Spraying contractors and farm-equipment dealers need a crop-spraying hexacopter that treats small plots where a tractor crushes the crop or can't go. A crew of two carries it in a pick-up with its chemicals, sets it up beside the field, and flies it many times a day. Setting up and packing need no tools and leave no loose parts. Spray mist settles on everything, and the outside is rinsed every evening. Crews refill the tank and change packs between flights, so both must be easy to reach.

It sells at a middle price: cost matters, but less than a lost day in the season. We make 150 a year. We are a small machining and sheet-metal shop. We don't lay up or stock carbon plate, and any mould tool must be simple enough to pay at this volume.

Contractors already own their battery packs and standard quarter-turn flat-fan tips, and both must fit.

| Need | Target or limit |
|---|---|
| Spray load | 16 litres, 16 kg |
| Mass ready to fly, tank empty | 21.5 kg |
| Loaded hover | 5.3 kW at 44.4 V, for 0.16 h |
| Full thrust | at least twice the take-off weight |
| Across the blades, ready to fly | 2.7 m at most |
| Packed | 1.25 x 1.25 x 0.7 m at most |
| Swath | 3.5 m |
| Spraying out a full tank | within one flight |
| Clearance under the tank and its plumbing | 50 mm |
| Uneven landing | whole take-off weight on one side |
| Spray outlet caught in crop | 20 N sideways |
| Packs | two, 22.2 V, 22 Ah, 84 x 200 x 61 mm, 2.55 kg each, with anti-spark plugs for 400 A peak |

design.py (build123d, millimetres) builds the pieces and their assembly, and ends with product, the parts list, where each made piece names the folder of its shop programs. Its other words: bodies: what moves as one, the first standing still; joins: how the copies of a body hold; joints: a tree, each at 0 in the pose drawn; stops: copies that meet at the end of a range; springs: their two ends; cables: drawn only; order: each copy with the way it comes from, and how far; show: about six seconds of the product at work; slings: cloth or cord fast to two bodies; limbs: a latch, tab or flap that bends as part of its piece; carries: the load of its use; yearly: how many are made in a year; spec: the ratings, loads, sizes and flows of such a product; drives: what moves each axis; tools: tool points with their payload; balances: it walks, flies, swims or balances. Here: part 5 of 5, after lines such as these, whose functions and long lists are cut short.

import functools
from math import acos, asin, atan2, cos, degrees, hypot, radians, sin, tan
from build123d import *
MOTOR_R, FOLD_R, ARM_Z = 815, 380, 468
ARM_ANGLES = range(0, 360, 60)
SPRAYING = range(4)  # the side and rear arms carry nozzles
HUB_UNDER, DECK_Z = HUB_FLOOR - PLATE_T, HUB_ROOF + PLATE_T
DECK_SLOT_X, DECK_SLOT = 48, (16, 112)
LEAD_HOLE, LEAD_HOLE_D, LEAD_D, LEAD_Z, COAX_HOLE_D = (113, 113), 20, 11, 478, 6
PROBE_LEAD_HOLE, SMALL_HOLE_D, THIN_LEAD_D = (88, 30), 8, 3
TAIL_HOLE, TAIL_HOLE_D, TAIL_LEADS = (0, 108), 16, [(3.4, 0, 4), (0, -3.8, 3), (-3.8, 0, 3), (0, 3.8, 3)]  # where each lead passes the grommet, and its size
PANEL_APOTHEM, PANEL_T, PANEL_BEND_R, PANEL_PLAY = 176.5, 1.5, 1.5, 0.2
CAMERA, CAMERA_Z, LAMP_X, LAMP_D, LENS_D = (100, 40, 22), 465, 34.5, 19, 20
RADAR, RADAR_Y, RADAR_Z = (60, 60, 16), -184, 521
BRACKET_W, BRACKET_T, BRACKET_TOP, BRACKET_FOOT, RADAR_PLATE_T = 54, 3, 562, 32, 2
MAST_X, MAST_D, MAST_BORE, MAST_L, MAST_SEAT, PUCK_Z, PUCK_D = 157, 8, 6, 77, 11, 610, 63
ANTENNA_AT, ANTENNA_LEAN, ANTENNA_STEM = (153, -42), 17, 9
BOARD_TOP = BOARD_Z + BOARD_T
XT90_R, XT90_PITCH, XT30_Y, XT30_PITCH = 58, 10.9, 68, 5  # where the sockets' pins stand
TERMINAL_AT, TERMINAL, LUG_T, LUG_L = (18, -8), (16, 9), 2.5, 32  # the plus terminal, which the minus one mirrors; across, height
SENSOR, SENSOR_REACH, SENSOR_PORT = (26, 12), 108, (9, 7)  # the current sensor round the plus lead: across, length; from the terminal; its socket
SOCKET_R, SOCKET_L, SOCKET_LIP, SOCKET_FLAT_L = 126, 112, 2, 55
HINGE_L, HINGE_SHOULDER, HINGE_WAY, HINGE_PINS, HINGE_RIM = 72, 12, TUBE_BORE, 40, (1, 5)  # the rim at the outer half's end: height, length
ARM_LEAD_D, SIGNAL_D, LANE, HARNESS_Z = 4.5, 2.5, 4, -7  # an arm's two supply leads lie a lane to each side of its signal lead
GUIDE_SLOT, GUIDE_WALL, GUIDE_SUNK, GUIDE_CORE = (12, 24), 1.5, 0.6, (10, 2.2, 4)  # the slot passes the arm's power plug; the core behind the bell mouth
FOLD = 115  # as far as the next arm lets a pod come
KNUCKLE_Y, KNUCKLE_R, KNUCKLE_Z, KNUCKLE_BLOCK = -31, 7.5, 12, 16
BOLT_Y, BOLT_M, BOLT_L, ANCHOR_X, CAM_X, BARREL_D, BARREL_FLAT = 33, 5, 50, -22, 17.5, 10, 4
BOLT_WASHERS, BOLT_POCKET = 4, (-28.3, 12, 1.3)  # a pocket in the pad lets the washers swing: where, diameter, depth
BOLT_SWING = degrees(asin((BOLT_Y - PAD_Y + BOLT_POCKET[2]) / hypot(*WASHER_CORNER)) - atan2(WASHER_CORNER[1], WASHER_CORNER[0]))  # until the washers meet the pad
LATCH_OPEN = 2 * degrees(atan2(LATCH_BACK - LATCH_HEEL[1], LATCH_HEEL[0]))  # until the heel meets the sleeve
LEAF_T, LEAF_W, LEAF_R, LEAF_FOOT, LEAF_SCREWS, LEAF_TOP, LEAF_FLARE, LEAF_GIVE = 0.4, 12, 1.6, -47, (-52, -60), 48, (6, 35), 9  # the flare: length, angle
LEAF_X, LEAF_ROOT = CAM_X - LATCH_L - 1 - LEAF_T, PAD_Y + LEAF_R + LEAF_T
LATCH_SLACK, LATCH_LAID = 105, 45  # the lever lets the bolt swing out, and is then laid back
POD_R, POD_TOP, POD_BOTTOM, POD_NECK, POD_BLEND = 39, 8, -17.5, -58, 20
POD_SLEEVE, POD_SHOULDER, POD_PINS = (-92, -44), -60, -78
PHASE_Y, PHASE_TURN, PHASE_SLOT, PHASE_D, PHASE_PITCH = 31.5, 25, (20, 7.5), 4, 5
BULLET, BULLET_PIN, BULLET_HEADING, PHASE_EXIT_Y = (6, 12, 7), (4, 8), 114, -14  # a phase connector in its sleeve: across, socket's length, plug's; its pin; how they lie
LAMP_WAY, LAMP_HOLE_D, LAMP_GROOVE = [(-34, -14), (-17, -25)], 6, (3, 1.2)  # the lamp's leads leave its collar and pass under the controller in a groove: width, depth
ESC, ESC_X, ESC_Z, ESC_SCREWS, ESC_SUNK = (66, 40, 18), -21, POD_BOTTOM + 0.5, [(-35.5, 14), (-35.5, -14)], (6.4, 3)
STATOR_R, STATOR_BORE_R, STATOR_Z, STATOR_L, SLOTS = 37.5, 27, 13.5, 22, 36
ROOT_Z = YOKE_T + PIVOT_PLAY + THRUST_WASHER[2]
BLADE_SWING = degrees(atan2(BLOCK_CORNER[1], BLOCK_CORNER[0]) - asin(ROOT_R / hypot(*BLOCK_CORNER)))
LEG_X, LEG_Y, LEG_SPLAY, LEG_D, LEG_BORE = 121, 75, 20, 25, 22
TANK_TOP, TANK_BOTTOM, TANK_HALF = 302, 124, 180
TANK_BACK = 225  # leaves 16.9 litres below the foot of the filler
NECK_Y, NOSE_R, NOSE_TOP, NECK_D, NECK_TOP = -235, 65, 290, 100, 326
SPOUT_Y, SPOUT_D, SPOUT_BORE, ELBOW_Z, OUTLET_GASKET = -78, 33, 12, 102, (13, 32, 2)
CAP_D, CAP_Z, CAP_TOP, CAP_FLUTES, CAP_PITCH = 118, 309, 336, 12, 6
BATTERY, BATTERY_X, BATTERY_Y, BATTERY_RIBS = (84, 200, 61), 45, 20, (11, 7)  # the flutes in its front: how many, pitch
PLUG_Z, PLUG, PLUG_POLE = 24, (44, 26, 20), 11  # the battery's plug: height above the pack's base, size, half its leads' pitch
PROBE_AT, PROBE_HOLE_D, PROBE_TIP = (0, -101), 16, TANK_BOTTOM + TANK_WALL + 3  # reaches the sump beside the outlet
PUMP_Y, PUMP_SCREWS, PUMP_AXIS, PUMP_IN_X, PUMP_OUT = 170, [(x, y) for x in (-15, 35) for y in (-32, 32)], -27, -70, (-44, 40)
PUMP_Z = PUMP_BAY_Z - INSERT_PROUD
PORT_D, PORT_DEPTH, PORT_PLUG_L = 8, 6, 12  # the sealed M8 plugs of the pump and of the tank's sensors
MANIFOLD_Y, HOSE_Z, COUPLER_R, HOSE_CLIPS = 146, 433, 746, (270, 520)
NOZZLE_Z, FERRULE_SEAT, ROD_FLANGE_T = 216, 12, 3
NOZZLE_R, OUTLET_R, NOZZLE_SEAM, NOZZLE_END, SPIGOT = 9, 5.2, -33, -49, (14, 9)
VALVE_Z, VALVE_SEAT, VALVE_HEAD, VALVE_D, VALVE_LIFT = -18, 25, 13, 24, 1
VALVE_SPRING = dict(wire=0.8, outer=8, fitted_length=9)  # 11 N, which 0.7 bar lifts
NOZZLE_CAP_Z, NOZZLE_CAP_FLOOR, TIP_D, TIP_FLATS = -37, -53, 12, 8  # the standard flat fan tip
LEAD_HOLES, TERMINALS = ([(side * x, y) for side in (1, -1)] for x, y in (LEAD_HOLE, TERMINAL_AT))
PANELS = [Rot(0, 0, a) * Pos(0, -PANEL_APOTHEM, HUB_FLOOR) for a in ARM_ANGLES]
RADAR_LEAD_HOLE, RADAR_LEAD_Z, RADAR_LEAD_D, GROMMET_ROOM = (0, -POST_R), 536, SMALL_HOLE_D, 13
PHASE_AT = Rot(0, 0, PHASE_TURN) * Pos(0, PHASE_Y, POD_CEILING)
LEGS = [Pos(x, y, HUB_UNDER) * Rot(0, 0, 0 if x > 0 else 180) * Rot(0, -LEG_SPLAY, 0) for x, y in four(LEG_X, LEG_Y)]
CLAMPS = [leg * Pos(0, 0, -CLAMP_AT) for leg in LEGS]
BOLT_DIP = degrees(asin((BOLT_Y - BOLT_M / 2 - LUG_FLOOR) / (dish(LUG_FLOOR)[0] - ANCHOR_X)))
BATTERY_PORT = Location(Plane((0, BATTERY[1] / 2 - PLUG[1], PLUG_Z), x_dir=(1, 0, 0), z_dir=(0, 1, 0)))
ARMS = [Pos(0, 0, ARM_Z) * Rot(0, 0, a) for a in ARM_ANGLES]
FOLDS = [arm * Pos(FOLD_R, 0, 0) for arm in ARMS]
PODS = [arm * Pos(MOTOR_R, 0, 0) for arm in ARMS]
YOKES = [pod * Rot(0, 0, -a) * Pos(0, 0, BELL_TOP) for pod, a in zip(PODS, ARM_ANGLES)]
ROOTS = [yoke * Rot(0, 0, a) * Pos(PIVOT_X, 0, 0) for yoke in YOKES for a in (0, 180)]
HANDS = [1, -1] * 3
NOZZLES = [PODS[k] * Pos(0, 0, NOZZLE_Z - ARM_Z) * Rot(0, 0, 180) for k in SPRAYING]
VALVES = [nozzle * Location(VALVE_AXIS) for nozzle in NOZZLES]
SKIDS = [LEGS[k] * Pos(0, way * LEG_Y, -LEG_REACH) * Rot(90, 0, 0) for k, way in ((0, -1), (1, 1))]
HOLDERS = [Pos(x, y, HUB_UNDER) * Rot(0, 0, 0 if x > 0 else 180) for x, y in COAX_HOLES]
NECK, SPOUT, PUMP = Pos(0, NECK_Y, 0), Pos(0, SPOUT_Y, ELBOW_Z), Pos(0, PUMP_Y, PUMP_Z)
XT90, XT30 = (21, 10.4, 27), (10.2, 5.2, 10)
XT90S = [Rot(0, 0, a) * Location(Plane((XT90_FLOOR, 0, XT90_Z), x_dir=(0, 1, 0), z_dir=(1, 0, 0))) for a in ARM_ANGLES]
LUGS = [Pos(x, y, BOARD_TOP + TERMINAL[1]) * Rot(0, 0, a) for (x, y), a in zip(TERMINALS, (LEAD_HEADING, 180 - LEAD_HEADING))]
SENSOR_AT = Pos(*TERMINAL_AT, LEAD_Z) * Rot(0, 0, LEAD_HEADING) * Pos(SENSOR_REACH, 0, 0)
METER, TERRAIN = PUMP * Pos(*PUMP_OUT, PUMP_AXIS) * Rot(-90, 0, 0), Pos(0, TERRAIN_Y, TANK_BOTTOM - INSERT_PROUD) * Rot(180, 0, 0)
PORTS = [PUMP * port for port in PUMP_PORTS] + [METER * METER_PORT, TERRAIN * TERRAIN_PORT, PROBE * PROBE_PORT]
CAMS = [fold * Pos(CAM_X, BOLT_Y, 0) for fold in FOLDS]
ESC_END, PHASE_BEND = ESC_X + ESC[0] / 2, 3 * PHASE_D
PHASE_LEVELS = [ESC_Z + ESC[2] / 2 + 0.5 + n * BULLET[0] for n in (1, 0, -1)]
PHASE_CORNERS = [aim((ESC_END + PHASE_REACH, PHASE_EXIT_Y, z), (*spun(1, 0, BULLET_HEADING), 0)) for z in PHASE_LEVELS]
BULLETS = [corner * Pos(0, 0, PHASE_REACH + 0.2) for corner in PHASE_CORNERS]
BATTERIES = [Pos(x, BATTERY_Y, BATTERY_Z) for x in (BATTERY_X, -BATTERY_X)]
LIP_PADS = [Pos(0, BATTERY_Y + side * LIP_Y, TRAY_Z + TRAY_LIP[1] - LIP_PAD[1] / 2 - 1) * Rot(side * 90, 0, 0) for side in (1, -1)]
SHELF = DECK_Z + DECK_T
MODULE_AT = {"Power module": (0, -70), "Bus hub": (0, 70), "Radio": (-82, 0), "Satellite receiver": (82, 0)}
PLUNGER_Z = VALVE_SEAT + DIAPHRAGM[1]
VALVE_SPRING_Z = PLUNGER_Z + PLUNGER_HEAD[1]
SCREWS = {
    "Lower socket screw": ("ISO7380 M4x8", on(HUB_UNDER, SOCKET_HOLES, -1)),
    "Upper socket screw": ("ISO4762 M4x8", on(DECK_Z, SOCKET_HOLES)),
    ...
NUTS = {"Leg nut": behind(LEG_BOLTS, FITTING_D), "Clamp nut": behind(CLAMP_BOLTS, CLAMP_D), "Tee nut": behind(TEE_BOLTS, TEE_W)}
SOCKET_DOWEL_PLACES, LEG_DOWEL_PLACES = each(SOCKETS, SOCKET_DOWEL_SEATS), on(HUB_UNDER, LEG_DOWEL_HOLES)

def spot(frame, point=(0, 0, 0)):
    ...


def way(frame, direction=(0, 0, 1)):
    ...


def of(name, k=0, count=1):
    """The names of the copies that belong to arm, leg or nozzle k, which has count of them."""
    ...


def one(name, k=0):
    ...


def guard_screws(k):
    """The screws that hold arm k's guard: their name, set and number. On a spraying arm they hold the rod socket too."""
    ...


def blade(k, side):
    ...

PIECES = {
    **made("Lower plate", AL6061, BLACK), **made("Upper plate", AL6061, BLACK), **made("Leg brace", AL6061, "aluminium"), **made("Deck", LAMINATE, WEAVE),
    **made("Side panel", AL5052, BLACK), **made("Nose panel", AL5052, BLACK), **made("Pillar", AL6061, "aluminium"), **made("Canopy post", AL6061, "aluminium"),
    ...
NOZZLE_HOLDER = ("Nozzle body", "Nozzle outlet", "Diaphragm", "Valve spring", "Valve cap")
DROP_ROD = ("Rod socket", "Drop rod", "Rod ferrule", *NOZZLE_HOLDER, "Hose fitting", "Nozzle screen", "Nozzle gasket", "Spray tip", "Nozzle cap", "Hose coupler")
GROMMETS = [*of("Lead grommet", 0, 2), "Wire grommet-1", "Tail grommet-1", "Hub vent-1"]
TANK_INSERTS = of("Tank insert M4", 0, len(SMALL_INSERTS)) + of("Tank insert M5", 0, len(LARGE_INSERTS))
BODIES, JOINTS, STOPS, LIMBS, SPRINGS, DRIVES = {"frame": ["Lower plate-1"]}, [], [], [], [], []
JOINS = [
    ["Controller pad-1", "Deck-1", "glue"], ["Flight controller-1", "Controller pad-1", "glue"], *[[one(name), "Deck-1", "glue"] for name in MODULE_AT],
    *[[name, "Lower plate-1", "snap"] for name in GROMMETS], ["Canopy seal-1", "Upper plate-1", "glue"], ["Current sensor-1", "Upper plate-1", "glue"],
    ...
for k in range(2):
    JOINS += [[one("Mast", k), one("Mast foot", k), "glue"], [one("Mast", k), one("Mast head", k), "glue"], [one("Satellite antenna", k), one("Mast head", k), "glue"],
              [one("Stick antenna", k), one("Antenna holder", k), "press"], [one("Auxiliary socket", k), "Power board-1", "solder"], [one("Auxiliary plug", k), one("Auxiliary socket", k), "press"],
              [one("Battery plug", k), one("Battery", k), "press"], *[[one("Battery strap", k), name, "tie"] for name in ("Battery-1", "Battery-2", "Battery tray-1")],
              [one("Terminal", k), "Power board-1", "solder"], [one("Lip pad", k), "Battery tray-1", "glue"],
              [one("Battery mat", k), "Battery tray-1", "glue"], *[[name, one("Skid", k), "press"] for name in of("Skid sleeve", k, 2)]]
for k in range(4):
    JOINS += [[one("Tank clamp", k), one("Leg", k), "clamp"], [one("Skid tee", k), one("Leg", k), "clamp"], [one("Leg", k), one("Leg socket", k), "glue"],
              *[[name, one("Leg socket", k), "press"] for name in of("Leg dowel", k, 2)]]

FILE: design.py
for k, (fold, pod) in enumerate(zip(FOLDS, PODS)):
    n = k + 1
    arm, rotor, latch, bolt, catch, panel = f"arm {n}", f"rotor {n}", f"latch {n}", f"bolt {n}", f"catch {n}", one("Side panel", k - 1) if k else "Nose panel-1"
    guides = of("Lead guide", k, 2)
    BODIES[arm] = ([one(name, k) for name in ("Outer hinge", "Outer tube", "Pod", "Pod bush", "Pod lid", "Guard", "Arm strap", "Motor controller", "Phase grommet", "Arm lamp",
                                              "Stator carrier", "Stator", "Lower bearing outer", "Upper bearing outer")]
                   + guides[1:] + of("Pod pin screw", k, 8) + [c for name in ("Hinge bush", "Pod crown screw", "Controller screw") for c in of(name, k, 2)]
                   + of("Phase socket", k, 3) + of("Phase plug", k, 3) + [c for name in ("Outer hinge screw", "Motor screw", "Lid screw", "Guard sleeve") for c in of(name, k, 4)]
                   + of(*guard_screws(k)))
    BODIES[rotor] = ([one(name, k) for name in ("Bell", "Magnet ring", "Motor shaft", "Shim", "Bearing spacer", "Shaft retainer", "Shaft screw", "Lower bearing inner",
                                                "Upper bearing inner", "Yoke", "Yoke bridge")]
                     + of("Yoke screw", k, 4) + of("Blade washer", k, 4) + [c for name in ("Blade sleeve", "Wave washer", "Bolt washer", "Blade bolt", "Blade nut") for c in of(name, k, 2)])
    BODIES[latch], BODIES[bolt] = [one("Latch", k)], [one(name, k) for name in ("Latch pin", "Latch screw", "Latch nut", "Cam pin")] + of("Latch washer", k, BOLT_WASHERS)
    JOINS += [[one("Stub tube", k), one("Arm socket", k), "glue"], [one("Stub tube", k), one("Inner hinge", k), "glue"], [one("Outer tube", k), one("Outer hinge", k), "glue"],
              [one("Outer tube", k), one("Pod", k), "glue"], [one("Pod bush", k), one("Pod", k), "press"], *[[name, one("Outer hinge", k), "press"] for name in of("Hinge bush", k, 2)],
              *[[name, one("Arm socket", k), "press"] for name in [one("Arm bung", k), *of("Socket dowel", k, 4)]], [one("Arm strap", k), one("Pod", k), "tie"],
              *[[plug, socket, "press"] for plug, socket in zip(of("Phase plug", k, 3), of("Phase socket", k, 3))], [one("Phase grommet", k), one("Pod", k), "press"],
              *[[guide, one(half, k), "glue"] for guide, half in zip(guides, ("Inner hinge", "Outer hinge"))], *[[name, one("Guard", k), "press"] for name in of("Guard sleeve", k, 4)],
              [one("Arm lamp", k), one("Pod lid", k), "glue"], [one("Stator", k), one("Stator carrier", k), "glue"],
              [one("Magnet ring", k), one("Bell", k), "glue"], [one("Motor shaft", k), one("Bell", k), "press"],
              *[[one(f"{b} bearing outer", k), one("Stator carrier", k), "press"] for b in ("Lower", "Upper")],
              *[[one(f"{b} bearing inner", k), one("Motor shaft", k), "press"] for b in ("Lower", "Upper")],
              *[[name, panel, "press"] for name in of("Panel nut", k, 2)], [one("Panel tape", k), panel, "glue"],
              [one("Arm power socket", k), "Power board-1", "solder"], [one("Arm power plug", k), one("Arm power socket", k), "press"]]
    # The latch holds the arm open: about 45 N on its tail take the cam past centre. Folded, the arm lies at its stop and is strapped to the next one.
    JOINTS += [{"name": bolt, "type": "hinge", "on": "frame", "moves": bolt, "at": spot(fold, (ANCHOR_X, BOLT_Y, 0)), "axis": [0, 0, 1], "range": [-BOLT_DIP, BOLT_SWING],
                "after": {catch: LEAF_GIVE, latch: LATCH_SLACK}, "holds_by": [one("Latch", k), one("Outer hinge", k)]},
               {"name": latch, "type": "hinge", "on": bolt, "moves": latch, "at": spot(CAMS[k]), "axis": [0, 0, -1], "range": [0, LATCH_OPEN], "after": {catch: LEAF_GIVE},
                "holds_by": [one("Latch spring", k), one("Latch", k)]},
               {"name": f"fold {n}", "type": "hinge", "on": "frame", "moves": arm, "at": spot(fold, (0, KNUCKLE_Y, 0)), "axis": [0, 0, -1], "range": [0, FOLD],
                "holds_by": [one("Latch", k), one("Outer hinge", k)]},
               {"name": rotor, "type": "hinge", "on": arm, "moves": rotor, "at": spot(pod), "axis": [0, 0, HANDS[k]]}]
    STOPS += [{"joint": f"fold {n}", "at": angle, "between": [one("Outer hinge", k), one("Inner hinge", k)]} for angle in (0, FOLD)]
    STOPS += [{"joint": latch, "at": 0, "between": [one("Latch", k), of("Latch washer", k, BOLT_WASHERS)[0]]}, {"joint": latch, "at": LATCH_OPEN, "between": [one("Latch", k), one("Outer hinge", k)]},
              {"joint": bolt, "at": -BOLT_DIP, "between": [one("Latch screw", k), one("Outer hinge", k)]},
              {"joint": bolt, "at": BOLT_SWING, "between": [of("Latch washer", k, BOLT_WASHERS)[-1], one("Inner hinge", k)]}]
    LIMBS += [{"name": catch, "of": one("Latch spring", k), "box": [[-HINGE_L - 1, LEAF_ROOT, -LEAF_W], [LEAF_X + 1, LEAF_TOP + 2 * LEAF_FLARE[0], LEAF_W]],
               "at": spot(fold, (LEAF_X + LEAF_T / 2, LEAF_ROOT, 0)), "axis": [0, 0, 1], "range": [0, LEAF_GIVE]}]
    # 100 rpm/V gives 0.083 N m/A: 3.3 N m at 40 A in the phases and 6.6 at 80 A. A hover takes 2.5 N m at 2600 rpm, full power 5.7 at 3900.
    DRIVES += [{"joint": rotor, "by": [one("Stator", k), one("Magnet ring", k)], "rated": 3.3, "peak": 6.6, "speed": 23400}]
    for side in (0, 1):
        name = f"blade {n}{'ab'[side]}"
        BODIES[name] = [blade(k, side)]
        JOINTS += [{"name": name, "type": "hinge", "on": rotor, "moves": name, "at": spot(ROOTS[2 * k + side], (0, 0, ROOT_Z)), "axis": [0, 0, 1], "range": [-BLADE_SWING, BLADE_SWING],
                    "holds_by": [of("Blade washer", 2 * k + side, 2)[0], blade(k, side)]}]
        STOPS += [{"joint": name, "at": angle, "between": [blade(k, side), one("Yoke", k)]} for angle in (-BLADE_SWING, BLADE_SWING)]

for k in SPRAYING:
    arm, valve = f"arm {k + 1}", f"valve {k + 1}"
    BODIES[arm] += [one(name, k) for name in DROP_ROD] + of("Hose clip", k, 2)[1:]
    BODIES[valve] = [one("Valve plunger", k)]
    JOINS += [[one("Drop rod", k), one("Rod socket", k), "glue"], [one("Drop rod", k), one("Rod ferrule", k), "glue"], [one("Nozzle outlet", k), one("Nozzle body", k), "press"],
              [one("Nozzle cap", k), one("Nozzle outlet", k), "snap"],
              *[[clip, one(tube, k), "tie"] for clip, tube in zip(of("Hose clip", k, 2), ("Stub tube", "Outer tube"))]]
    JOINTS += [{"name": valve, "type": "slide", "on": arm, "moves": valve, "at": spot(VALVES[k], (0, 0, PLUNGER_Z)), "axis": way(VALVES[k]), "range": [0, VALVE_LIFT], "holds_by": "load"}]
    STOPS += [{"joint": valve, "at": 0, "between": [one("Valve plunger", k), one("Diaphragm", k)]}, {"joint": valve, "at": VALVE_LIFT, "between": [one("Valve plunger", k), one("Valve cap", k)]}]
    SPRINGS += [{"copy": one("Valve spring", k), "from": [arm, spot(VALVES[k], (0, 0, VALVE_SPRING_Z + VALVE_SPRING["fitted_length"]))], "to": [valve, spot(VALVES[k], (0, 0, VALVE_SPRING_Z))]}]

BODIES["pump shaft"], BODIES["cap"] = ["Pump rotor-1"], ["Tank cap-1", "Breather-1", "Cap gasket-1"]
JOINS += [["Cap gasket-1", "Tank cap-1", "press"], ["Cap tether-1", "Tank-1", "press"]]
JOINTS += [{"name": "pump", "type": "hinge", "on": "frame", "moves": "pump shaft", "at": spot(PUMP, (0, 0, PUMP_AXIS)), "axis": [1, 0, 0]},
           {"name": "cap", "type": "screw", "on": "frame", "moves": "cap", "at": [0, NECK_Y, CAP_Z], "axis": [0, 0, 1], "pitch": CAP_PITCH, "range": [0, 360 * 3], "comes_out": True}]
DRIVES += [{"joint": "pump", "by": ["Pump-1", "Pump rotor-1"], "rated": 0.3, "peak": 0.45, "speed": 18000}]

# For transport each rotor is set across its arm, its blades are laid along the arm, the latches are opened and swung out, and all arms swing the same way.
PARKED = {f"rotor {k + 1}": (HANDS[k] * (90 + a)) % 360 for k, a in enumerate(ARM_ANGLES)}
STOWED = {f"blade {k + 1}{side}": angle for k in range(6) for side, angle in (("a", 90), ("b", -90))}
UNCAUGHT, UNLOCKED = {f"catch {k + 1}": LEAF_GIVE for k in range(6)}, {f"latch {k + 1}": LATCH_SLACK for k in range(6)}
UNLATCHED, FOLDED = {f"bolt {k + 1}": BOLT_SWING for k in range(6)}, {f"fold {k + 1}": FOLD for k in range(6)}
LAID_BACK = dict.fromkeys(UNLOCKED, LATCH_LAID)
for k, joint in enumerate(joint for joint in JOINTS if joint["name"] in FOLDED):  # an arm goes right home once the two ahead of it have made way
    joint["after"] = {**PARKED, **STOWED, **LAID_BACK, **UNLATCHED, f"fold {(k - 2) % 6 + 1}": 85, f"fold {(k - 1) % 6 + 1}": 105}


def put(names, towards, travel):
    return {"put": [names] if isinstance(names, str) else names, "from": list(towards), "travel": travel}


def start(name):
    return {"put": [name]}


def fit(name, k=0, count=None, places=None, travel=None):
    """Steps that put in screws, nuts, dowels, pads or plugs, each along its own axis."""
    places, steps = places or NUTS.get(name) or SCREWS[name][1], {}
    count = count or len(places)
    for copy, place in zip(of(name, k, count), places[k * count:]):
        steps.setdefault(tuple(way(place)), []).append(copy)
    return [put(names, towards, travel or (float(SCREWS[name][0].split("x")[1]) + 4 if name in SCREWS else 14)) for towards, names in steps.items()]


ABOVE, BELOW, FRONT, BACK = (0, 0, 1), (0, 0, -1), (0, -1, 0), (0, 1, 0)
ORDER = [start("Lower plate-1"), put(GROMMETS[:-1], ABOVE, 10), put("Hub vent-1", BELOW, 10),
         put("Manifold-1", BELOW, 20), *fit("Manifold screw"),
         put(of("Antenna holder", 0, 2), BELOW, 20), *fit("Holder screw"),
         put(of("Board spacer", 0, 4), ABOVE, 10), *fit("Board spacer screw"), put(of("Pillar", 0, 4), ABOVE, 10), *fit("Pillar screw"),
         {"group": "board", "steps": [start("Power board-1"), put(of("Arm power socket", 0, 6) + of("Auxiliary socket", 0, 2) + of("Terminal", 0, 2), ABOVE, 10)]},
         put("@board", ABOVE, 60), *fit("Board screw")]
for k, arm in enumerate(ARMS):
    out = way(arm, (1, 0, 0))
    ORDER += [{"group": f"stub {k + 1}", "steps": [start(one("Arm socket", k)), put(one("Stub tube", k), out, 120), put(one("Inner hinge", k), out, 70),
                                                   *fit("Socket pin screw", k, 4), *fit("Inner hinge screw", k, 4), *fit("Socket dowel", k, 4, SOCKET_DOWEL_PLACES, 8),
                                                   put(of("Lead guide", k, 2)[0], out, 25)]},
              put(f"@stub {k + 1}", ABOVE, 60)]
ORDER += [*fit("Lower socket screw"),
          {"group": "panel 1", "steps": [start("Nose panel-1"), put(of("Panel nut", 0, 2), ABOVE, 10), put(["Camera-1", "Camera lens-1", *of("Lamp lens", 0, 2)], FRONT, 20), *fit("Camera screw"),
                                         put("Panel tape-1", BACK, 40)]},
          *[{"group": f"panel {k + 1}", "steps": [start(one("Side panel", k - 1)), put(of("Panel nut", k, 2), ABOVE, 10), put(one("Panel tape", k), way(PANELS[k], BACK), 40)]} for k in range(1, 6)],
          *[put(f"@panel {k + 1}", way(panel, FRONT), 60) for k, panel in enumerate(PANELS)], *fit("Panel screw"),
          *[{"group": f"leg socket {k + 1}", "steps": [start(one("Leg socket", k)), put(of("Leg dowel", k, 2), ABOVE, 8)]} for k in range(4)],
          *[put(f"@leg socket {k + 1}", BELOW, 20) for k in range(4)], put(of("Leg brace", 0, 8), ABOVE, 10),
          {"group": "roof", "steps": [start("Upper plate-1"), put(of("Canopy post", 0, 6), ABOVE, 10), *fit("Post screw"), put("Current sensor-1", BELOW, 10)]},
          put("@roof", ABOVE, 40), *fit("Upper socket screw"), *fit("Leg socket screw"), put("Canopy seal-1", ABOVE, 10),
          *[put(one("Stick antenna", k), way(holder * Rot(0, -ANTENNA_LEAN, 0), BELOW), 40) for k, holder in enumerate(HOLDERS)]]
for k, leg in enumerate(LEGS):
    ORDER += [put(one("Leg", k), way(leg, BELOW), 40), *fit("Leg bolt", k, 1), *fit("Leg nut", k, 1),
              put(one("Tank clamp", k), way(leg, BELOW), 245), *fit("Clamp bolt", k, 2), *fit("Clamp nut", k, 2), *fit("Clamp pinch screw", k, 2)]
ORDER += [{"group": "pump", "steps": [put(["Pump-1", "Pump rotor-1"], ABOVE, 10), put("Pump elbow-1", (-1, 0, 0), 20), put("Line strainer-1", BELOW, 15), put("Flow meter-1", BACK, 20)]},
          {"group": "filler cap", "steps": [start("Tank cap-1"), put("Cap gasket-1", BELOW, 30)]},
          {"group": "tank", "steps": [{"put": TANK_INSERTS}, put("Tank-1", ABOVE, 200),  # the inserts stand in the mould, and the tank forms round them
                                      put("Filler neck-1", ABOVE, 15), put("Tank spout-1", BELOW, 10), put("Probe grommet-1", ABOVE, 10), put("Level probe-1", ABOVE, 160),
                                      put("@pump", BELOW, 40), *fit("Pump screw"), put("Terrain radar-1", BELOW, 20), *fit("Terrain radar screw"),
                                      put("Outlet gasket-1", BELOW, 10), put(["Outlet elbow-1", "Outlet nut-1"], BELOW, 20), {"put": ["Suction hose-1"], "in_place": "threaded"},
                                      put("Battery tray-1", ABOVE, 30), put(of("Tray washer", 0, 4), ABOVE, 10), *fit("Tray screw"),
                                      put(of("Battery mat", 0, 2), ABOVE, 10), *fit("Lip pad", places=LIP_PADS),
                                      put("Filler basket-1", ABOVE, 55), put("@filler cap", ABOVE, 25),
                                      {"put": ["Cap tether-1"], "in_place": "threaded"}, put("Breather-1", ABOVE, 15)]},  # the tether is stretched on
          put("@tank", BELOW, 330), *[put(of("Tank washer", k, 2), way(clamp, BELOW), 35) for k, clamp in enumerate(CLAMPS)], *fit("Tank bolt"),
          *[put(one("Skid tee", k), way(leg, BELOW), 40) for k, leg in enumerate(LEGS)], *fit("Tee pin screw"),
          put(of("Skid", 0, 2), FRONT, 340), *fit("Tee bolt"), *fit("Tee nut"),
          *[put(name, way(skid, end), 120) for k, skid in enumerate(SKIDS) for name, end in zip(of("Skid sleeve", k, 2), (ABOVE, BELOW))]]
for k, arm in enumerate(ARMS):
    n, out, inward, side = k + 1, way(arm, (1, 0, 0)), way(arm, (-1, 0, 0)), way(arm, BACK)
    ORDER += [{"group": f"bell {n}", "steps": [start(one("Bell", k)), put(one("Motor shaft", k), ABOVE, 45), put(one("Magnet ring", k), BELOW, 35), put(one("Shim", k), BELOW, 35)]},
              {"group": f"motor {n}", "steps": [start(one("Stator carrier", k)), put([one("Lower bearing outer", k), one("Lower bearing inner", k)], BELOW, 12),
                                                put(one("Bearing spacer", k), ABOVE, 25),
                                                put([one("Upper bearing outer", k), one("Upper bearing inner", k)], ABOVE, 12), put(one("Stator", k), ABOVE, 30),
                                                put(f"@bell {n}", ABOVE, 35), put(one("Shaft retainer", k), BELOW, 10), *fit("Shaft screw", k, 1)]},
              {"group": f"lid {n}", "steps": [start(one("Pod lid", k)), put(one("Arm lamp", k), BELOW, 15)]},
              {"group": f"guard {n}", "steps": [start(one("Guard", k)), put(of("Guard sleeve", k, 4), BELOW, 10)]},
              # With the lid off, the motor's plugs are fed through the roof one by one, and the controller's supply leads through the neck's wall. The phases are plugged in last.
              {"group": f"outer arm {n}", "steps": [start(one("Pod", k)), put(f"@motor {n}", ABOVE, 25), *fit("Motor screw", k, 4), put(one("Phase grommet", k), BELOW, 25),
                                                    {"put": [one("Pod bush", k)], "path": [way(arm, (7, 0, 0)), [0, 0, -35]]},
                                                    {"put": [one("Motor controller", k)], "path": [way(arm, (6, 0, 0)), [0, 0, -25]]}, *fit("Controller screw", k, 2),
                                                    *[put([socket, plug], BELOW, 30) for socket, plug in zip(of("Phase socket", k, 3), of("Phase plug", k, 3))],
                                                    put(f"@lid {n}", BELOW, 25), *fit("Lid screw", k, 4), put(f"@guard {n}", BELOW, 85),
                                                    *([put(one("Rod socket", k), BELOW, 20)] if k in SPRAYING else []), *fit(*guard_screws(k)),
                                                    put(one("Outer tube", k), inward, 50), *fit("Pod pin screw", k, 8), *fit("Pod crown screw", k, 2),
                                                    {"put": [one("Arm strap", k)], "in_place": "wound"}, put(one("Outer hinge", k), inward, 70), *fit("Outer hinge screw", k, 4),
                                                    *[put(name, end, 25) for name, end in zip(of("Hinge bush", k, 2), (ABOVE, BELOW))], put(of("Lead guide", k, 2)[1], inward, 25)]},
              put(one("Latch pin", k), ABOVE, 30), *[put(name, side, 20) for name in of("Latch washer", k, BOLT_WASHERS)], *fit("Latch screw", k, 1), put(one("Latch nut", k), out, 45),
              put(one("Latch spring", k), side, 15), *fit("Leaf screw", k, 2),
              put(f"@outer arm {n}", out, 30), put(one("Hinge pin", k), ABOVE, 55), put(one("Hinge clip", k), way(arm, FRONT), 15),
              {"group": f"lever {n}", "steps": [start(one("Latch", k)), put(one("Cam pin", k), ABOVE, 20)]},
              {"put": [f"@lever {n}"], "path": [way(arm, (9, 0, 0)), way(arm, (0, 30, 0))]}]  # the bolt is turned into the cam's pin
for k in SPRAYING:
    ORDER += [{"group": f"drop rod {k + 1}", "steps": [
        {"put": [one(name, k) for name in (*NOZZLE_HOLDER, "Valve plunger")]}, put(one("Hose fitting", k), ABOVE, 20),
        *[put(one(name, k), BELOW, 30) for name in ("Nozzle screen", "Nozzle gasket")],
        {"group": f"nozzle cap {k + 1}", "steps": [start(one("Nozzle cap", k)), put(one("Spray tip", k), ABOVE, 35)]},
        {**put(f"@nozzle cap {k + 1}", BELOW, 30), "turn": {"at": spot(NOZZLES[k]), "axis": [0, 0, 1], "angle": -90}},
        *[put(one(name, k), ABOVE, 45) for name in ("Rod ferrule", "Drop rod")]]},
        put(f"@drop rod {k + 1}", BELOW, 45),  # bonded last, with its slot toward the hose
        {"put": of("Hose clip", k, 2), "in_place": "tied"}, put(one("Hose coupler", k), BELOW, 20)]
# The leads are threaded through the arms and plugged in through the hatch; then the hub is closed.
ORDER += [*[put(one("Arm bung", k), way(arm, (-1, 0, 0)), 10) for k, arm in enumerate(ARMS)],
          *[{"put": [one("Arm power plug", k)], "path": [way(arm, move) for move in ((15, 0, 0), (0, 0, 16), (-50, 0, 0), (0, 0, 60))]} for k, arm in enumerate(ARMS)],
          put(of("Auxiliary plug", 0, 2), ABOVE, 12), put(of("Cable lug", 0, 2), ABOVE, 40), *fit("Terminal screw"), *fit("Sealed plug", places=PORTS, travel=10),
          put("Deck-1", ABOVE, 30), *fit("Deck screw"), put(["Controller pad-1", *[one(name) for name in MODULE_AT]], ABOVE, 30), put("Flight controller-1", ABOVE, 30),
          {"group": "canopy", "steps": [start("Canopy-1"), put("Canopy grommet-1", ABOVE, 10), put("Canopy stiffener-1", BELOW, 30),
                                        put(of("Mast foot", 0, 2), ABOVE, 20), put(of("Mast nut", 0, 2), BELOW, 30), put(of("Mast", 0, 2), ABOVE, 30),
                                        put(of("Mast head", 0, 2), ABOVE, 20), put(of("Satellite antenna", 0, 2), ABOVE, 10)]},
          put("@canopy", ABOVE, 60), put("Radar bracket-1", ABOVE, 30), *fit("Canopy screw"),
          {"group": "radar", "steps": [start("Radar plate-1"), put("Obstacle radar-1", FRONT, 10), *fit("Radar screw")]}, put("@radar", FRONT, 30), *fit("Radar plate screw")]
for k in range(6):
    washers = of("Blade washer", k, 4)
    ORDER += [{"group": f"propeller {k + 1}", "steps": [start(one("Yoke", k)), put(of("Blade sleeve", k, 2), ABOVE, 15), put(of("Wave washer", k, 2), ABOVE, 20), put(washers[::2], ABOVE, 15),
                                                        put([blade(k, 0), blade(k, 1)], ABOVE, 20), put(washers[1::2], ABOVE, 10), put(one("Yoke bridge", k), ABOVE, 10),
                                                        put(of("Bolt washer", k, 2), ABOVE, 10), *fit("Blade bolt", k, 2), put(of("Blade nut", k, 2), BELOW, 12)]},
              put(f"@propeller {k + 1}", ABOVE, 15), *fit("Yoke screw", k, 4)]
ORDER += [{"put": of("Battery", 0, 2), "path": [[0, 0, 18], [0, 320, 0]]}, {"put": of("Battery strap", 0, 2), "in_place": "threaded"}, put(of("Battery plug", 0, 2), BACK, 30)]


def run(corners, radius, body="frame", frame=Location()):
    """The points and headings of a cable that follows the corners, with bends of that radius."""
    corners = [Vector(corner) for corner in corners]
    points = [(corners[0], corners[1] - corners[0])]
    for before, corner, after in zip(corners, corners[1:], corners[2:]):
        come, go = (corner - before).normalized(), (after - corner).normalized()
        reach = radius * tan(radians(come.get_angle(go)) / 2)
        points += [(corner - come * reach, come), (corner + go * reach, go)] if reach > 0.01 else []
    points.append((corners[-1], corners[-1] - corners[-2]))
    return [[body, spot(frame, tuple(point)), way(frame, tuple(heading.normalized()))] for point, heading in points]


def cable(d, finish, *runs):
    return {"d": d, "finish": finish, "through": [point for points in runs for point in points]}


def lead(d, corners, finish="black rubber", **where):
    return cable(d, finish, run(corners, 3 * d, **where))


def down_arm(k, lane):
    """One of an arm's three leads, from its bung to its motor controller. It passes the fold 21 mm from the pin, where 115 degrees draw 43 mm; its waves in the two tubes hold 80."""
    crest, step, guide = 14, 50, ARM_LEAD_D / 2 - GUIDE_SLOT[0]
    inner = [(FOLD_R - HINGE_SHOULDER - n * step, crest if n % 2 else -crest, 0, 90) for n in (3, 2, 1)]
    outer = [(FOLD_R + HINGE_SHOULDER + n * step, crest if n % 2 else -crest, 0, 90) for n in range(1, 7)]
    stations = [(SOCKET_R - 2, 0, HARNESS_Z, 0), (SOCKET_R + 8, 0, HARNESS_Z, 0), (SOCKET_R + step - 2, -crest / 2, 0, 90), *inner,
                *[(FOLD_R + x, guide, 0, 90) for x in (-HINGE_SHOULDER, HINGE_SHOULDER)], *outer, *[(MOTOR_R + x, 0, HARNESS_Z, 90) for x in (POD_SHOULDER - 4, ESC_END - ESC[0])]]
    return [["frame" if r < FOLD_R else f"arm {k + 1}", spot(ARMS[k] * Pos(r, y, z) * Rot(roll, 0, 0), (0, lane * LANE, 0)), way(ARMS[k], (1, 0, 0))] for r, y, z, roll in stations]


def behind_leg(side, y, z):
    return (side * (LEG_X + (HUB_UNDER - z) * tan(radians(LEG_SPLAY))), y, z)


def down_tail(lane):
    """From the rear grommet, behind the left rear leg, to the tank's tail. All."""
    x, y = TAIL_HOLE[0] + TAIL_LEADS[lane][0], TAIL_HOLE[1] + TAIL_LEADS[lane][1]
    return [(x, y, 484), (x, y, 420), behind_leg(-1, 94 + 4 * lane, 420), behind_leg(-1, 94 + 4 * lane, 275 + 5 * lane), (-178, 200, 245 + 5 * lane), (-140, TANK_BACK + 8, 225 + 5 * lane)]


def plug_end(k):
    return spot(PORTS[k], (0, 0, PORT_PLUG_L))


PORT_Z, PLUS, MINUS, HOSE = SHELF + 14.5, "red rubber", "black rubber", "#d3d6da plastic"
# Rails
#   44.4 V, 120 A in a loaded hover and 377 A at full power: two 6S packs (550 A each) in series through 400 A plugs, a link and two leads of 25 mm2 to the board's terminals.
#   The current sensor on the plus lead reports to the flight controller. Pulling a plug cuts every drive; no fuse lies where it would stop all rotors at once.
#     Six motor controllers, 19 A in hover and 62 A for the seconds of full power: two silicone 12 AWG leads each from a 90 A socket, behind an 80 A fuse; three phase leads through 80 A bullets.
#     Rotor position is sensed electrically.
#     Pump, 3.4 A: two cores from the rear XT30 socket.   Power module, 1.5 A: two cores from the front XT30 socket.   Each behind a 5 A fuse that breaks 1500 A.
#   5 V, 3 A from the power module: flight controller, and from its ports the satellite receiver and the current sensor; through the bus hub the flow meter and the level probe.
#   12 V, 3 A from the power module, along the same harness: radio with its fan, and from it the camera and its lamps; through the bus hub both radars.
#   12 V, 0.1 A from each motor controller: two leads to its position lamp.
#   Signals: a pulse lead from the flight controller to each motor controller, and one from the bus hub to the pump; coaxial leads to the four antennas.
CABLES = []

for k, (arm, pod) in enumerate(zip(ARMS, PODS)):
    side, y, here = (1, 1, -1, -1, -1, 1)[k], (0, 24, 24, 0, -24, -24)[k], dict(body=f"arm {k + 1}", frame=pod)
    CABLES += [cable(ARM_LEAD_D, colour, [["frame", spot(XT90S[k], (lane * XT90_PITCH / 2, 0, XT90[2])), way(arm, (1, 0, 0))]], down_arm(k, lane)) for lane, colour in ((-1, PLUS), (1, MINUS))]
    to_arm = [(side * 20, y, PORT_Z), (side * DECK_SLOT_X, y, PORT_Z), (side * DECK_SLOT_X, y, 489), *[spot(arm, point) for point in ((66, 0, 21), (84, 0, -1.5), (97, 0, -1.5))]]
    CABLES += [cable(SIGNAL_D, "white rubber", run(to_arm, 3 * SIGNAL_D), down_arm(k, 0))]
    for corner, bullet, z, x in zip(PHASE_CORNERS, BULLETS, PHASE_LEVELS, (PHASE_PITCH, 0, -PHASE_PITCH)):
        rise = spot(PHASE_AT, (x, 0, 0))[:2]
        CABLES += [lead(PHASE_D, [(ESC_END - 1, PHASE_EXIT_Y, z), spot(corner), spot(bullet, (0, 0, 3))], **here),
                   lead(PHASE_D, [spot(bullet, (0, 0, sum(BULLET[1:]) - 3)), spot(bullet, (0, 0, 27.8)), (*rise, z), (*rise, STATOR_Z - 2.5)], **here)]
    low = POD_BOTTOM - LAMP_GROOVE[1] + 0.8  # the lamp's leads have a loop that lets the lid hang aside
    to_lamp = [(*LAMP_WAY[0], low), (*LAMP_WAY[1], low), (-8, -33, -14), (14, -31, -14), (14, -31, -2), (-12, -31, -2), (-12, -ESC[1] / 2 + 1, -2)]
    CABLES += [lead(1.2, [(x + 0.5 * lane, y + 0.6 * lane, z) for x, y, z in to_lamp], colour, **here) for lane, colour in ((1, PLUS), (-1, MINUS))]
_, POLE_Y, POLE_Z = spot(BATTERIES[0] * BATTERY_PORT, (0, 0, 2 * PLUG[1]))
LINK_X = BATTERY_X - PLUG_POLE
CABLES += [lead(LEAD_D, [(LINK_X, POLE_Y, POLE_Z), (LINK_X, POLE_Y + LINK_X, POLE_Z), (-LINK_X, POLE_Y + LINK_X, POLE_Z), (-LINK_X, POLE_Y, POLE_Z)])]
for side, hole, lug, colour in zip((1, -1), LEAD_HOLES, LUGS, (PLUS, MINUS)):
    x, rise = side * (BATTERY_X + PLUG_POLE), LEAD_Z - lug.position.Z
    CABLES += [lead(LEAD_D, [(x, POLE_Y, POLE_Z), (x, POLE_Y + 22, POLE_Z), (side * 100, 210, 286), behind_leg(side, 210, 286), (hole[0], hole[1], 415), (*hole, LEAD_Z),
                             spot(lug, (80, 0, rise)), spot(lug, (LUG_L + 8, 0, LEAD_D / 2)), spot(lug, (LUG_L, 0, LEAD_D / 2))], colour)]
SUPPLY_Z, BUS_Z, RADIO_Z, RECEIVER_Z = (SHELF + high for high in (7.5, 7, 10, 8))  # the modules' ports
AUX_TOP, PUMP_PORT_Z = BOARD_TOP + 1.5 * XT30[2], PUMP_Z + PUMP_AXIS
CABLES += [
    lead(3.4, [(0, -XT30_Y, AUX_TOP), (0, -XT30_Y, 481), (DECK_SLOT_X, -44, 481), (DECK_SLOT_X, -44, SUPPLY_Z), (DECK_SLOT_X, -70, SUPPLY_Z), (23, -70, SUPPLY_Z)]),  # power module
    lead(3, [(0, -57, SUPPLY_Z), (0, -51, SUPPLY_Z), (0, -38.5, PORT_Z), (0, -32.5, PORT_Z)]),  # power module to flight controller
    lead(3, [(0, 32.5, PORT_Z), (0, 38.5, PORT_Z), (0, 50, BUS_Z), (0, 56, BUS_Z)]),  # bus hub
    lead(3, [(-20, -12, PORT_Z), (-32, -12, PORT_Z), (-55, -18, RADIO_Z), (-67, -18, RADIO_Z)]),  # radio
    lead(3, [(20, 12, PORT_Z), (32, 12, PORT_Z), (56, 18, RECEIVER_Z), (68, 18, RECEIVER_Z)]),  # satellite receiver
    lead(2.4, [(96, 0, RECEIVER_Z), (116, 0, RECEIVER_Z), (135, 0, 497), (MAST_X, 0, 497), (MAST_X, 0, PUCK_Z)]),  # right satellite antenna
    lead(2.4, [(82, -23, RECEIVER_Z), (82, -70, RECEIVER_Z), (45, -100, RECEIVER_Z), (-45, -100, RECEIVER_Z), (-118, -55, RECEIVER_Z), (-122, 0, 497), (-MAST_X, 0, 497), (-MAST_X, 0, PUCK_Z)]),  # left satellite antenna
    *[lead(2.4, [(x, -26, RADIO_Z), (x, y, RADIO_Z), (-DECK_SLOT_X, y, RADIO_Z), (-DECK_SLOT_X, y, 471), *[spot(holder * Rot(0, -ANTENNA_LEAN, 0), (0, 0, z)) for z in (30, -6)]])
      for x, y, holder in zip((-70, -82), (-38, -44), HOLDERS)],  # stick antennas
    lead(3, [(-94, -26, RADIO_Z), (-94, -50, RADIO_Z), (-DECK_SLOT_X, -50, RADIO_Z), (-DECK_SLOT_X, -50, 474), (0, -120, CAMERA_Z), (0, -PANEL_APOTHEM, CAMERA_Z)]),  # camera and lamps
    lead(3, [(24, 80, BUS_Z), (59, 80, BUS_Z), (59, 40, 517), (59, -60, 517), (0, -125, 500), (*RADAR_LEAD_HOLE, 500), (*RADAR_LEAD_HOLE, RADAR_LEAD_Z),
             (0, RADAR_Y - RADAR_PLATE_T, RADAR_LEAD_Z)]),  # obstacle radar
    lead(3, [(24, 60, BUS_Z), (43, 60, BUS_Z), (43, 40, BUS_Z), (43, 40, 485), (*PROBE_LEAD_HOLE, 485), (*PROBE_LEAD_HOLE, 385), (94, 20, 345), (94, 0, 292), (94, PROBE_AT[1], 292),
             plug_end(4)]),  # level probe
    lead(3, [(20, -12, PORT_Z), (53, -12, PORT_Z), (53, -12, 481.5), (53, 44, 481.5), *[spot(SENSOR_AT, (x, *SENSOR_PORT)) for x in (-25, 0)]]),  # current sensor
    lead(4, [(0, XT30_Y, AUX_TOP), (0, XT30_Y, 484), *down_tail(0), (plug_end(0)[0], TANK_BACK + 8, 200), (plug_end(0)[0], TANK_BACK + 8, PUMP_PORT_Z), plug_end(0)]),  # pump supply
    *[lead(3, [(-24, port, BUS_Z), (x, port, BUS_Z), (x, 41, BUS_Z), (x, 41, 484), *down_tail(lane), *end, plug_end(lane)]) for port, x, lane, end in (
        (60, -43, 1, [(plug_end(1)[0], TANK_BACK + 8, 195), (plug_end(1)[0], TANK_BACK + 8, PUMP_PORT_Z)]),  # pump signal
        (70, -48, 2, [(*plug_end(2)[:2], 205)]),  # flow meter
        (80, -53, 3, [(68, TANK_BACK + 14, 180), (68, TANK_BACK + 14, plug_end(3)[2]), (68, 105, plug_end(3)[2]), (plug_end(3)[0], 105, plug_end(3)[2])]))],  # terrain radar
    lead(8, [spot(METER, (0, 0, 40)), spot(METER, (0, 0, 87)), (-150, 265, 225), behind_leg(-1, 240, 295), behind_leg(-1, 165, 423), (-60, 200, 423), (0, 200, HOSE_Z),
             (0, MANIFOLD_Y + 2, HOSE_Z)], HOSE),  # pressure hose
]
for k in SPRAYING:
    side, z, y = (1 if k < 2 else -1), HOSE_Z - ARM_Z, MANIFOLD_Y + (8 if k in (1, 2) else -8)
    way_out = [(side * y / tan(radians(60)), y, HOSE_Z)] if k in (1, 2) else [(side * 68, y, HOSE_Z), (side * 68, 0, HOSE_Z)]
    CABLES += [cable(6, HOSE, run([(side * 18, y, HOSE_Z), *way_out, spot(ARMS[k], (HOSE_CLIPS[0] + 10, 0, z))], 24),
                     run([(HOSE_CLIPS[1] - 10, 0, z), (COUPLER_R, 0, z)], 24, f"arm {k + 1}", ARMS[k])),
               lead(6, [(COUPLER_R, 0, z), (COUPLER_R + 30, 0, z), (MOTOR_R, 0, 366 - ARM_Z), (MOTOR_R, 0, NOZZLE_Z + SPIGOT[1] + 2 - ARM_Z)], HOSE, body=f"arm {k + 1}", frame=ARMS[k])]

SPRAY = {f"valve {k + 1}": VALVE_LIFT for k in SPRAYING}
product = {
    "name": "AviSpray-16 crop-spraying hexacopter",
    "yearly": 150,
    "pieces": PIECES,
    "bodies": BODIES,
    "joins": JOINS,
    "joints": JOINTS,
    "stops": STOPS,
    "limbs": LIMBS,
    "springs": SPRINGS,
    "slings": [["Cap tether-1", "frame", "cap"]],
    "drives": DRIVES,
    "tools": [{"on": "Tank-1", "at": [0, 0, 220], "payload_kg": 16}],
    "balances": True,
    "cables": CABLES,
    "order": ORDER,
    "show": [{"move": {name: 720 for name in PARKED}, "seconds": 1},
             {"move": {**{name: 2520 for name in PARKED}, "pump": 1800, **SPRAY}, "seconds": 2, "steady": True},
             {"move": {**{name: 2880 + angle for name, angle in PARKED.items()}, **dict.fromkeys(SPRAY, 0)}, "seconds": 0.8},
             {"move": {**STOWED, **UNCAUGHT}, "seconds": 0.5},
             {"move": UNLOCKED, "seconds": 0.4},
             {"move": {**UNLATCHED, **dict.fromkeys(UNCAUGHT, 0)}, "seconds": 0.2},
             {"move": LAID_BACK, "seconds": 0.2},
             {"move": FOLDED, "seconds": 1.6}],
    "carries": [{"on": ["Tank-1"], "newtons": 470}],  # liquid and packs at full thrust
    "spec": {"grams": 21500, "volts": 44.4, "watts": 5300, "run_hours": 0.16,
             "loads": [{"on": one("Yoke", k), "newtons": 150, "way": ABOVE, "at": spot(YOKES[k], (0, 0, ROOT_Z))} for k in (0, 1)] + [{"in": "Nozzle body-1", "bar": 3.5}],
             "flows": [{"of": "water", "bar": 0.5, "in": [0, SPOUT_Y, TANK_BOTTOM], "out": spot(PUMP, (PUMP_IN_X + 15, 0, PUMP_AXIS)), "bore": 5},  # tank to pump
                       {"of": "water", "bar": 3.5, "in": spot(NOZZLES[0], (0, 0, 12)), "out": spot(VALVES[0], (6, 0, VALVE_SEAT - 2)), "bore": 1.5},  # hose to diaphragm
                       {"of": "water", "bar": 3.5, "in": spot(VALVES[0], (0, 0, VALVE_SEAT - 2)), "out": spot(NOZZLES[0], (0, 0, NOZZLE_CAP_FLOOR - 6)), "bore": 1}]},  # valve seat to tip
}
